Teaching and research laboratories need a reusable glass Petri dish with a loose lid, in the 60 mm size. It holds a thin layer of gel or liquid, or small specimens, which are looked at from above and below. The lid must keep falling dust out and slow drying, yet let gas and steam pass so that no pressure builds up in the steriliser.

Users lift the lid with one hand, prop it ajar against the base to let vapour out, and stack shut dishes ten high on incubator shelves. The lid must stay level wherever it is pushed, or the stack leans. Dishes are washed by hand and wiped with ethanol or bleach. They must fit the racks and stage holders that laboratories already own.

The maker is a laboratory glassware works. It has no labour for grinding on this line, and its hot-formed diameters vary by up to 1% either way.

| Target | Value |
|---|---|
| Volume | 200,000 sets a year |
| Works cost | at most €1.20 a set |
| Base, to fit racks and holders | 54 to 65 mm outside, 13 to 20 mm high |
| Lid, same size class | 1 to 3 mm wider inside than the base, 6 to 10.5 mm high |
| Height, shut | at most 16 mm |
| Mass of the set | at most 35 g |
| Capacity to the brim | at least 25 ml |
| Flat, clear view through the shut dish | at least 48 mm across |
| Force to lift the dry lid | at most 0.3 N |
| Squeeze across either piece | 10 N daily, 50 N once without breaking |
| Service temperature | -20 to 300 °C |
| Steam sterilising | 121 °C, 30 minutes, shut |
| Sudden cooling | 100 K without cracking |

# The design

## What heat, hands and stacking ask

Three load cases matter.

- **Sudden cooling by 100 K.** The skin of the glass wants to shrink and the core holds it back. The upper bound of the stress is EαΔT/(1−ν).
- **A 50 N squeeze across a rim.** I take about 50 MPa as the short-term strength of sound annealed glass. Scratches lower it.
- **A stack of ten.** With 10 ml in each dish, a set weighs about 0.4 N, so the lowest lid carries 9 × 0.4 = 3.6 N. Spread over a 1.5 mm plate simply supported at its edge, that gives 3(3+ν)W/(8πt²) ≈ 0.6 MPa. Stacking does not size the glass, but it does ask for a level lid.

## Which glass, and how to form it

| Choice | Option | At the brief's limits | Result |
|---|---|---|---|
| Glass | Soda-lime | 72,000 × 9e-6 × 100 / 0.78 = 83 MPa | Can pass 50 MPa and crack |
| | Borosilicate 3.3 | 64,000 × 3.3e-6 × 100 / 0.8 = 26 MPa | Chosen |
| | Fused silica | Lower still | Too dear for €1.20 |
| Forming | Pressed, walls about 2 mm | Over 40 g a set | Over 35 g |
| | Tube with a floor sealed in | An extra hot joint on every piece | Costs labour |
| | Blown in a turning mould | 32 g, no seam in the view | Chosen |

Blowing asks for a body of revolution, an even wall and an inside corner radius of at least one wall. Vent ribs, pouring lips and stacking lugs are therefore out, and everything below has to be done with a turned profile.

## A base almost as low as the racks allow

The base is 60 mm outside and 13.5 mm high. At 13 mm, the lowest the size class permits, any piece formed low would miss it. A 15 mm base under a 1.5 mm lid would stand 16.5 mm, over the limit.

Wall and floor are 1.5 mm. The bore is 57 mm and the depth 12.0 mm, so the brim volume is π/4 × 57² × 12.0 = 30.6 ml. A 10 ml fill lies about 4 mm deep.

The inside corner has a radius of 1.5 mm, one wall, and the heel outside has 2.5 mm. The glass through the corner is then about 1.7 mm, close to the wall, so it cools evenly. The small corner also leaves a flat floor 54 mm across for viewing.

## Rims left as the flame makes them

A cut glass edge chips and cuts gloves. Grinding is ruled out, so the flame that removes the waste glass also melts each rim into a round bead 1.8 mm thick.

- On the base the bead is flush with the outside, at 60.0 mm, and stands 0.3 mm proud of the bore, the way the soft rim draws in as it melts. The mouth is still 56.4 mm wide, clear of the view.
- On the lid it is centred on the skirt and stands 0.15 mm proud on both sides, which narrows the bore from 62.0 to 61.7 mm.

A base bead proud outside would measure 60.6 mm and leave 1.1 mm to the lid's, so a lid 1% small would jam on a base 1% large. A lid 0.3 mm wider would pass, but its shoulder would have to be 63.8 mm across inside, 3.2 mm wider than that bead and over the 3 mm allowed.

The flame leaves slight waves in the rim, expected to be 0.1 to 0.3 mm. They are the vent: gas and steam pass between the rim and the lid's ceiling. Dust would have to rise through the ring gap and then cross the rim.

## Passing, landing and staying level

The tightest moment in closing is bead past bead: 61.7 − 60.0 = 1.7 mm on the diameter. If the lid is 1% small and the base 1% large, 0.5 mm remains, so unsorted pieces still go together.

The ceiling lands on the crown of the base's bead, and this is the only stop. The shut set is 13.5 + 1.5 = 15.0 mm high. The lid is 8 mm high, so its skirt overlaps the base by 6.5 mm and ends 7.0 mm above the bench.

Once shut, the lid slides until its bead meets the base's wall: 30.85 − 30.0 = 0.85 mm each way. The base's crown is at radius 29.1 mm, so the ceiling must be flat out to 29.95 mm, or the lid climbs.

| Shoulder | Ceiling flat to | Result |
|---|---|---|
| Flush with the skirt, 1.5 mm inside radius | 29.5 mm | Lid rides up 0.2 mm when pushed over |
| Flush, 1.05 mm inside radius | 29.95 mm | Tighter than one wall; blows thin |
| Swollen 0.45 mm, 1.5 mm inside radius | 29.95 mm | Chosen |

The swell runs back into the skirt through 1.5 mm blends inside and out, so the wall stays near 1.5 mm. The hollow inside is 62.9 mm across, wider than the skirt's bore. A press plunger could not be drawn out of it, which is a second reason to blow.

## How thick the lid should be

I estimate that the 50 N squeeze would put 42 MPa in a 1.2 mm lid, still to be tested. Stress goes with the inverse square of thickness, so by the same estimate a 1.0 mm lid would see 42 × 1.44 = 60 MPa, over the 50 MPa. Even 42 MPa leaves little for scratches, and a lid that breaks cuts the hand. So the lid is 1.5 mm thick: 42 × (1.2/1.5)² = 27 MPa. That sum scales the thickness alone, so the squeeze must be tested on the 8 mm high lid itself. The set comes to 32 g, 3 g under the limit.

## Opening, propping and carrying

Nothing latches the lid. It weighs 0.15 N, lifts straight off and turns freely when shut.

To let vapour out, the lid leans at 16.7°. Its bead rests on the base's bead at two places and on the bench at a third. To close it, the hand lifts it clear, levels it and lowers it.

A 10.5 mm high lid would sit on the class's upper limit and leave only 15.0 − 10.5 = 4.5 mm of the base to hold while a wet lid is lifted. Under the 8 mm lid, 7.0 mm shows. A pinch across the skirt still picks up the lid alone, so the shut set is pushed about 20 mm over the bench's edge, then held with a finger under the floor and the thumb on the lid.

## Pieces and processes

| Piece | Material | Process | What the shape gives it |
|---|---|---|---|
| Base | Borosilicate glass 3.3 | Blown floor down, turning, in a split mould; waste burnt off and rim beaded by flame; annealed | Round body, even wall, 1.5 mm inside corner |
| Lid | Borosilicate glass 3.3 | Blown top face down in a wider split mould; same finishing | Swollen shoulder, freed as the mould opens; no draft |

At 200,000 sets a year two mould sizes are easily carried. Both pieces are annealed near 565 °C and cooled slowly past 515 °C, well above the service range. Nothing is bought in.

## Making up the sets

1. Check strain, diameters, heights, weight and flatness on the annealed pieces.
2. Wash and dry them.
3. Stand the base open side up and lower the lid over it.
4. Check that the lid seats, turns and lifts, then box the set shut. The box is printed: "Move stacks only in a rack."

## Check against the brief

The scatter of the gap misses its target, and the model that follows has no cure for it. It can't be released until that is settled, the set has been priced, a stack of ten has been tried, and the 8 mm lid has been tried for hold, dust, drying and propping.

| Target | Verdict |
|---|---|
| 200,000 a year | Suits mould blowing; output to be tested |
| €1.20 a set | Not costed, so glass, forming, annealing and any pairing must be priced before release; served by one glass, one forming route, no grinding and no bought parts |
| Base 54 to 65 mm outside, 13 to 20 mm high | Met: 60 mm outside, 13.5 mm high |
| Lid 1 to 3 mm wider inside | Met at nominal sizes: 1.7 mm at the beads, 2.0 mm at the walls, and at most 2.9 mm, inside the shoulder. Missed at the ends of the 1% scatter: 0.5 mm at the beads, 4.1 mm inside the shoulder |
| Lid 6 to 10.5 mm high | Met: 8 mm |
| Shut height 16 mm | Met: 15.0 mm |
| Lid level wherever it is pushed | To be tested: at nominal sizes the ceiling is flat just as far as the crown reaches, 29.95 mm, but the rim's waves can tilt it slightly |
| Mass 35 g | Met: (7.4 + 6.8) cm³ × 2.23 = 32 g |
| Capacity 25 ml | Met: 30.6 ml |
| View 48 mm | Met: 54 mm at the floor, the smallest flat |
| Lift 0.3 N, dry | Met: 0.15 N |
| Squeeze 10 N and 50 N | To be tested on both pieces: about 5 and 27 MPa estimated in the lid; the base is as thick but deeper, and has no estimate |
| -20 to 300 °C | Within the glass's range; to be tested |
| Steam at 121 °C, shut | To be tested: venting relies on the rim's waves |
| Washing by hand, wiping with ethanol or bleach | Met: borosilicate 3.3 resists water, ethanol and bleach, and the set has no other material |
| Cooling by 100 K | To be tested: 26 MPa worked |

Weak spots, some with a trial or the buyer's word still due:

- Under the 50 N squeeze the lid has 50/27 = 1.9 times the strength it needs by the estimate, but less once it is scratched.
- A wet rim clings. The empty base weighs only 0.16 N, so it can come up with the lid, then drop and break. The 8 mm lid leaves 7.0 mm of the base for fingers to hold; whether that is hold enough has to be tried, and so has the shallower skirt against dust, drying and propping.
- Nothing seals, so a tipped dish leaks.
- Nothing keeps stacked dishes from sliding on one another, and a stack can fall. The box tells users to move stacks only in a rack, but ten shut dishes must still be tried, dry and damp, on a shelf that is knocked.
- The 1% scatter spreads the gap by about 2.5 mm, more than the 1 to 3 mm band is wide. Will the buyer take the band at nominal sizes, or must lids and bases be paired by size, at extra cost, and kept together through every wash?

design.py (build123d, millimetres) builds the pieces and their assembly, and ends with product, the parts list, where each made piece names the folder of its shop programs. Its other words: bodies: what moves as one, the first standing still; joints: a tree, each at 0 in the pose drawn; after: joints that move first; loose: taken away before the rest moves; stops: copies that meet at the end of a range; order: each copy with the way it comes from, and how far; show: about six seconds of the product at work; yearly: how many are made in a year; spec: the ratings, loads, sizes and flows of such a product; turn: leaves its place by turning.

FILE: design.py
from math import acos, asin, degrees, hypot, radians, sin, sqrt

from build123d import *


GLASS = "borosilicate glass 3.3"
BEAD_D = 1.8  # fire-polished, never ground: the flame leaves waves of 0.1 to 0.3 that vent the shut dish; drawn level
BLEND_R = 1.5  # where a bead or the shoulder runs into its wall

BASE_D = 60  # dish 60: 54 to 65 outside
BASE_H = 13.5  # dish 60: 13 to 20 high
BASE_WALL = 1.5  # wall and floor
HEEL_R = 2.5
CORNER_R = 1.5  # inside the heel

LID_D = 65  # dish 60 lid: 1 to 3 wider inside than the base
LID_H = 8  # dish 60 lid: 6 to 10.5 high; low enough for fingers to hold the base below it
LID_WALL = 1.5  # skirt, shoulder and top
SHOULDER_R = 3  # blown hollow, so the flat ceiling reaches past the base's rim by all of the lid's side play
SWELL = 0.45  # of the shoulder beyond the skirt; it runs out gently to keep the blown wall even

# Centres of the beads: the base's is flush with its outside, the lid's is centred on its skirt.
BASE_RIM_R = (BASE_D - BEAD_D) / 2
BASE_RIM_Z = BASE_H - BEAD_D / 2
LID_RIM_R = (LID_D - LID_WALL) / 2
LID_RIM_Z = LID_H - BEAD_D / 2

# The lid leans bead on bead, with its low side on the bench. Its axis meets the base's at a point below the bench,
# which is the centre of the arc that the hand levels it along. It lies deep enough to keep the ceiling off the base's rim.
PIVOT_DEPTH = 70
PIVOT = (0, 0, -PIVOT_DEPTH)
PIVOT_TO_RIM = hypot(BASE_RIM_R, PIVOT_DEPTH + BASE_RIM_Z) + BEAD_D
PIVOT_TO_TOP = sqrt(PIVOT_TO_RIM**2 - LID_RIM_R**2) + LID_RIM_Z
LEAN = degrees(acos((PIVOT_DEPTH + BEAD_D / 2) / PIVOT_TO_RIM) - asin(LID_RIM_R / PIVOT_TO_RIM))
LID_PLACE = Location(PIVOT, (0, LEAN, 0)) * Location((0, 0, PIVOT_TO_TOP), (180, 0, 0))

# Travel of the levelled lid: down until its ceiling lies on the base's rim, and up clear of it.
SHUT = BASE_H + LID_WALL + PIVOT_DEPTH - PIVOT_TO_TOP
RAISED = 15


def corner(sketch, r, z):
    return sketch.vertices().sort_by_distance((r, z))[0]


def make_base():
    r = BASE_D / 2
    with BuildPart() as base:
        with BuildSketch(Plane.XZ) as half:
            Rectangle(r, BASE_RIM_Z, align=Align.MIN)
            fillet(corner(half, r, 0), HEEL_R)
            with Locations((0, BASE_WALL)):
                Rectangle(r - BASE_WALL, BASE_H, align=Align.MIN, mode=Mode.SUBTRACT)
            with Locations((BASE_RIM_R, BASE_RIM_Z)):
                Circle(BEAD_D / 2)
            fillet(corner(half, r - BASE_WALL, BASE_WALL), CORNER_R)
            fillet(corner(half, r - BASE_WALL, BASE_H - BEAD_D), BLEND_R)
        revolve(axis=Axis.Z)
    return base.part


def make_lid():
    """Top face down, as it is blown."""
    r = LID_D / 2
    flat_r = r + SWELL - SHOULDER_R
    with BuildPart() as lid:
        with BuildSketch(Plane.XZ) as half:
            for inset, mode in (0, Mode.ADD), (LID_WALL, Mode.SUBTRACT):  # the outside, then the room within it
                Polygon((0, inset), (flat_r, inset), (r - inset, SHOULDER_R), (r - inset, LID_RIM_Z), (0, LID_RIM_Z),
                        align=None, mode=mode)
                with Locations((flat_r, SHOULDER_R)):
                    Circle(SHOULDER_R - inset, mode=mode)
            with Locations((LID_RIM_R, LID_RIM_Z)):
                Circle(BEAD_D / 2)
            for side in r, r - LID_WALL:
                for neck in SHOULDER_R + LID_WALL, LID_H - BEAD_D:
                    fillet(corner(half, side, neck), BLEND_R)
        revolve(axis=Axis.Z)
    return lid.part


if __name__ == "__main__":
    assembly = Compound(children=[
        Location((0, 0, 0)) * make_base(),  # Base-1
        LID_PLACE * make_lid(),  # Lid-1
    ])

LID_N = 0.15  # weight of the lid
SET_N = 0.31  # weight of the empty base and the lid
PUSH_N = 0.4 * SET_N  # glass sliding on the bench
SWING_N = LID_N * sin(radians(LEAN))  # the share of the lid's weight along its swing, at full lean
# The lid is pinched by its skirt and comes off dry, while the base stands on the bench by its weight.
PINCH = {"grip": "Lid-1", "at": list((LID_PLACE * Pos(0, LID_D / 2, LID_RIM_Z - BLEND_R)).position), "hold": "Base-1", "source": "worked"}
SHUT_SET = {"mate": "bench", "after": {"lid.turn": LEAN, "lid.slide": SHUT}, "source": "worked"}

product = {
    "name": "Glass Petri dish with lid, 60 mm",
    "yearly": 200000,
    "pieces": {
        "Base": {"folder": "base", "material": GLASS, "finish": "clear"},
        "Lid": {"folder": "lid", "material": GLASS, "finish": "clear"},
    },
    "bodies": {"base": ["Base-1"], "lid": ["Lid-1"]},
    # The lid only lies there: it is lifted before it is levelled, and levelled before it is lowered.
    # It has no pivot or guide: the hand takes it right off at any tilt, and shut it turns freely all round
    "joints": [{"name": "lid", "type": "turn-slide", "on": "base", "moves": "lid", "loose": True,
                "at": PIVOT, "axis": [0, 0, 1], "about": [0, -1, 0],
                "range": {"slide": [SHUT, RAISED], "turn": [0, LEAN]},
                "after": {"lid.slide": RAISED, "lid.turn": LEAN}}],
    "stops": [{"joint": "lid.slide", "at": SHUT, "between": ["Lid-1", "Base-1"]}],
    "order": [{"put": ["Base-1"]}, {"put": ["Lid-1"], "from": [0, 0, 1], "travel": RAISED}],
    "show": [
        {"move": {"lid.slide": RAISED}, "seconds": 0.8},
        {"move": {"lid.turn": LEAN}, "seconds": 0.8},
        {"move": {"lid.slide": SHUT}, "seconds": 1.2},
        {"move": {"lid.slide": SHUT}, "seconds": 0.8},
        {"move": {"lid.slide": RAISED}, "seconds": 1},
        {"move": {"lid.turn": 0}, "seconds": 0.8},
        {"move": {"lid.slide": 0}, "seconds": 0.8},
    ],
    "spec": {
        "grams": 32,
        "mates": [["Base-1", "dish 60"], ["Lid-1", "dish 60 lid"]],
        "wetted": ["Base-1", "Lid-1"],
        "meets": ["water", "ethanol", "bleach", "autoclave"],
        "range_c": [-20, 300],
        "acts": [
            {"act": "lift the leaning lid", "joint": "lid.slide", "from": 0, "to": RAISED, **PINCH,
             "by": ["weight"], "curve": [[0, LID_N], [RAISED, LID_N]]},
            {"act": "level the lid over the base", "joint": "lid.turn", "from": 0, "to": LEAN, **PINCH,
             "by": ["weight"], "curve": [[0, SWING_N], [LEAN, 0]]},
            {"act": "plate lid on", "joint": "lid.slide", "from": RAISED, "to": SHUT, **PINCH,
             "by": ["weight"], "curve": [[RAISED, -LID_N], [SHUT + 0.1, -LID_N], [SHUT, 0]]},
            {"act": "plate lid off", "joint": "lid.slide", "from": SHUT, "to": RAISED, **PINCH,
             "by": ["weight"], "curve": [[SHUT, LID_N], [RAISED, LID_N]]},
            {"act": "tilt the lid aside to pour", "joint": "lid.turn", "from": LEAN, "to": 0, **PINCH,
             "by": ["weight"], "curve": [[LEAN, 0], [0, -SWING_N]]},
            # Shut, a pinch across the skirt takes only the lid. So the set is pushed
            # a third over the bench's edge, and carried with a finger under the floor and the thumb on the lid.
            {"act": "push the shut dish over the bench's edge", **SHUT_SET, "from": 0, "to": BASE_D / 3,
             "grip": "Lid-1", "at": list((LID_PLACE * Pos(0, -LID_D / 2, LID_RIM_Z)).position),
             "by": ["friction on the bench"], "curve": [[0, PUSH_N], [BASE_D / 3, PUSH_N]]},
            {"act": "lift the shut dish from below", **SHUT_SET, "from": 0, "to": 50,
             "grip": "Base-1", "at": [0, -BASE_D / 4, 0], "by": ["weight"], "curve": [[0, SET_N], [50, SET_N]]},
        ],
    },
}
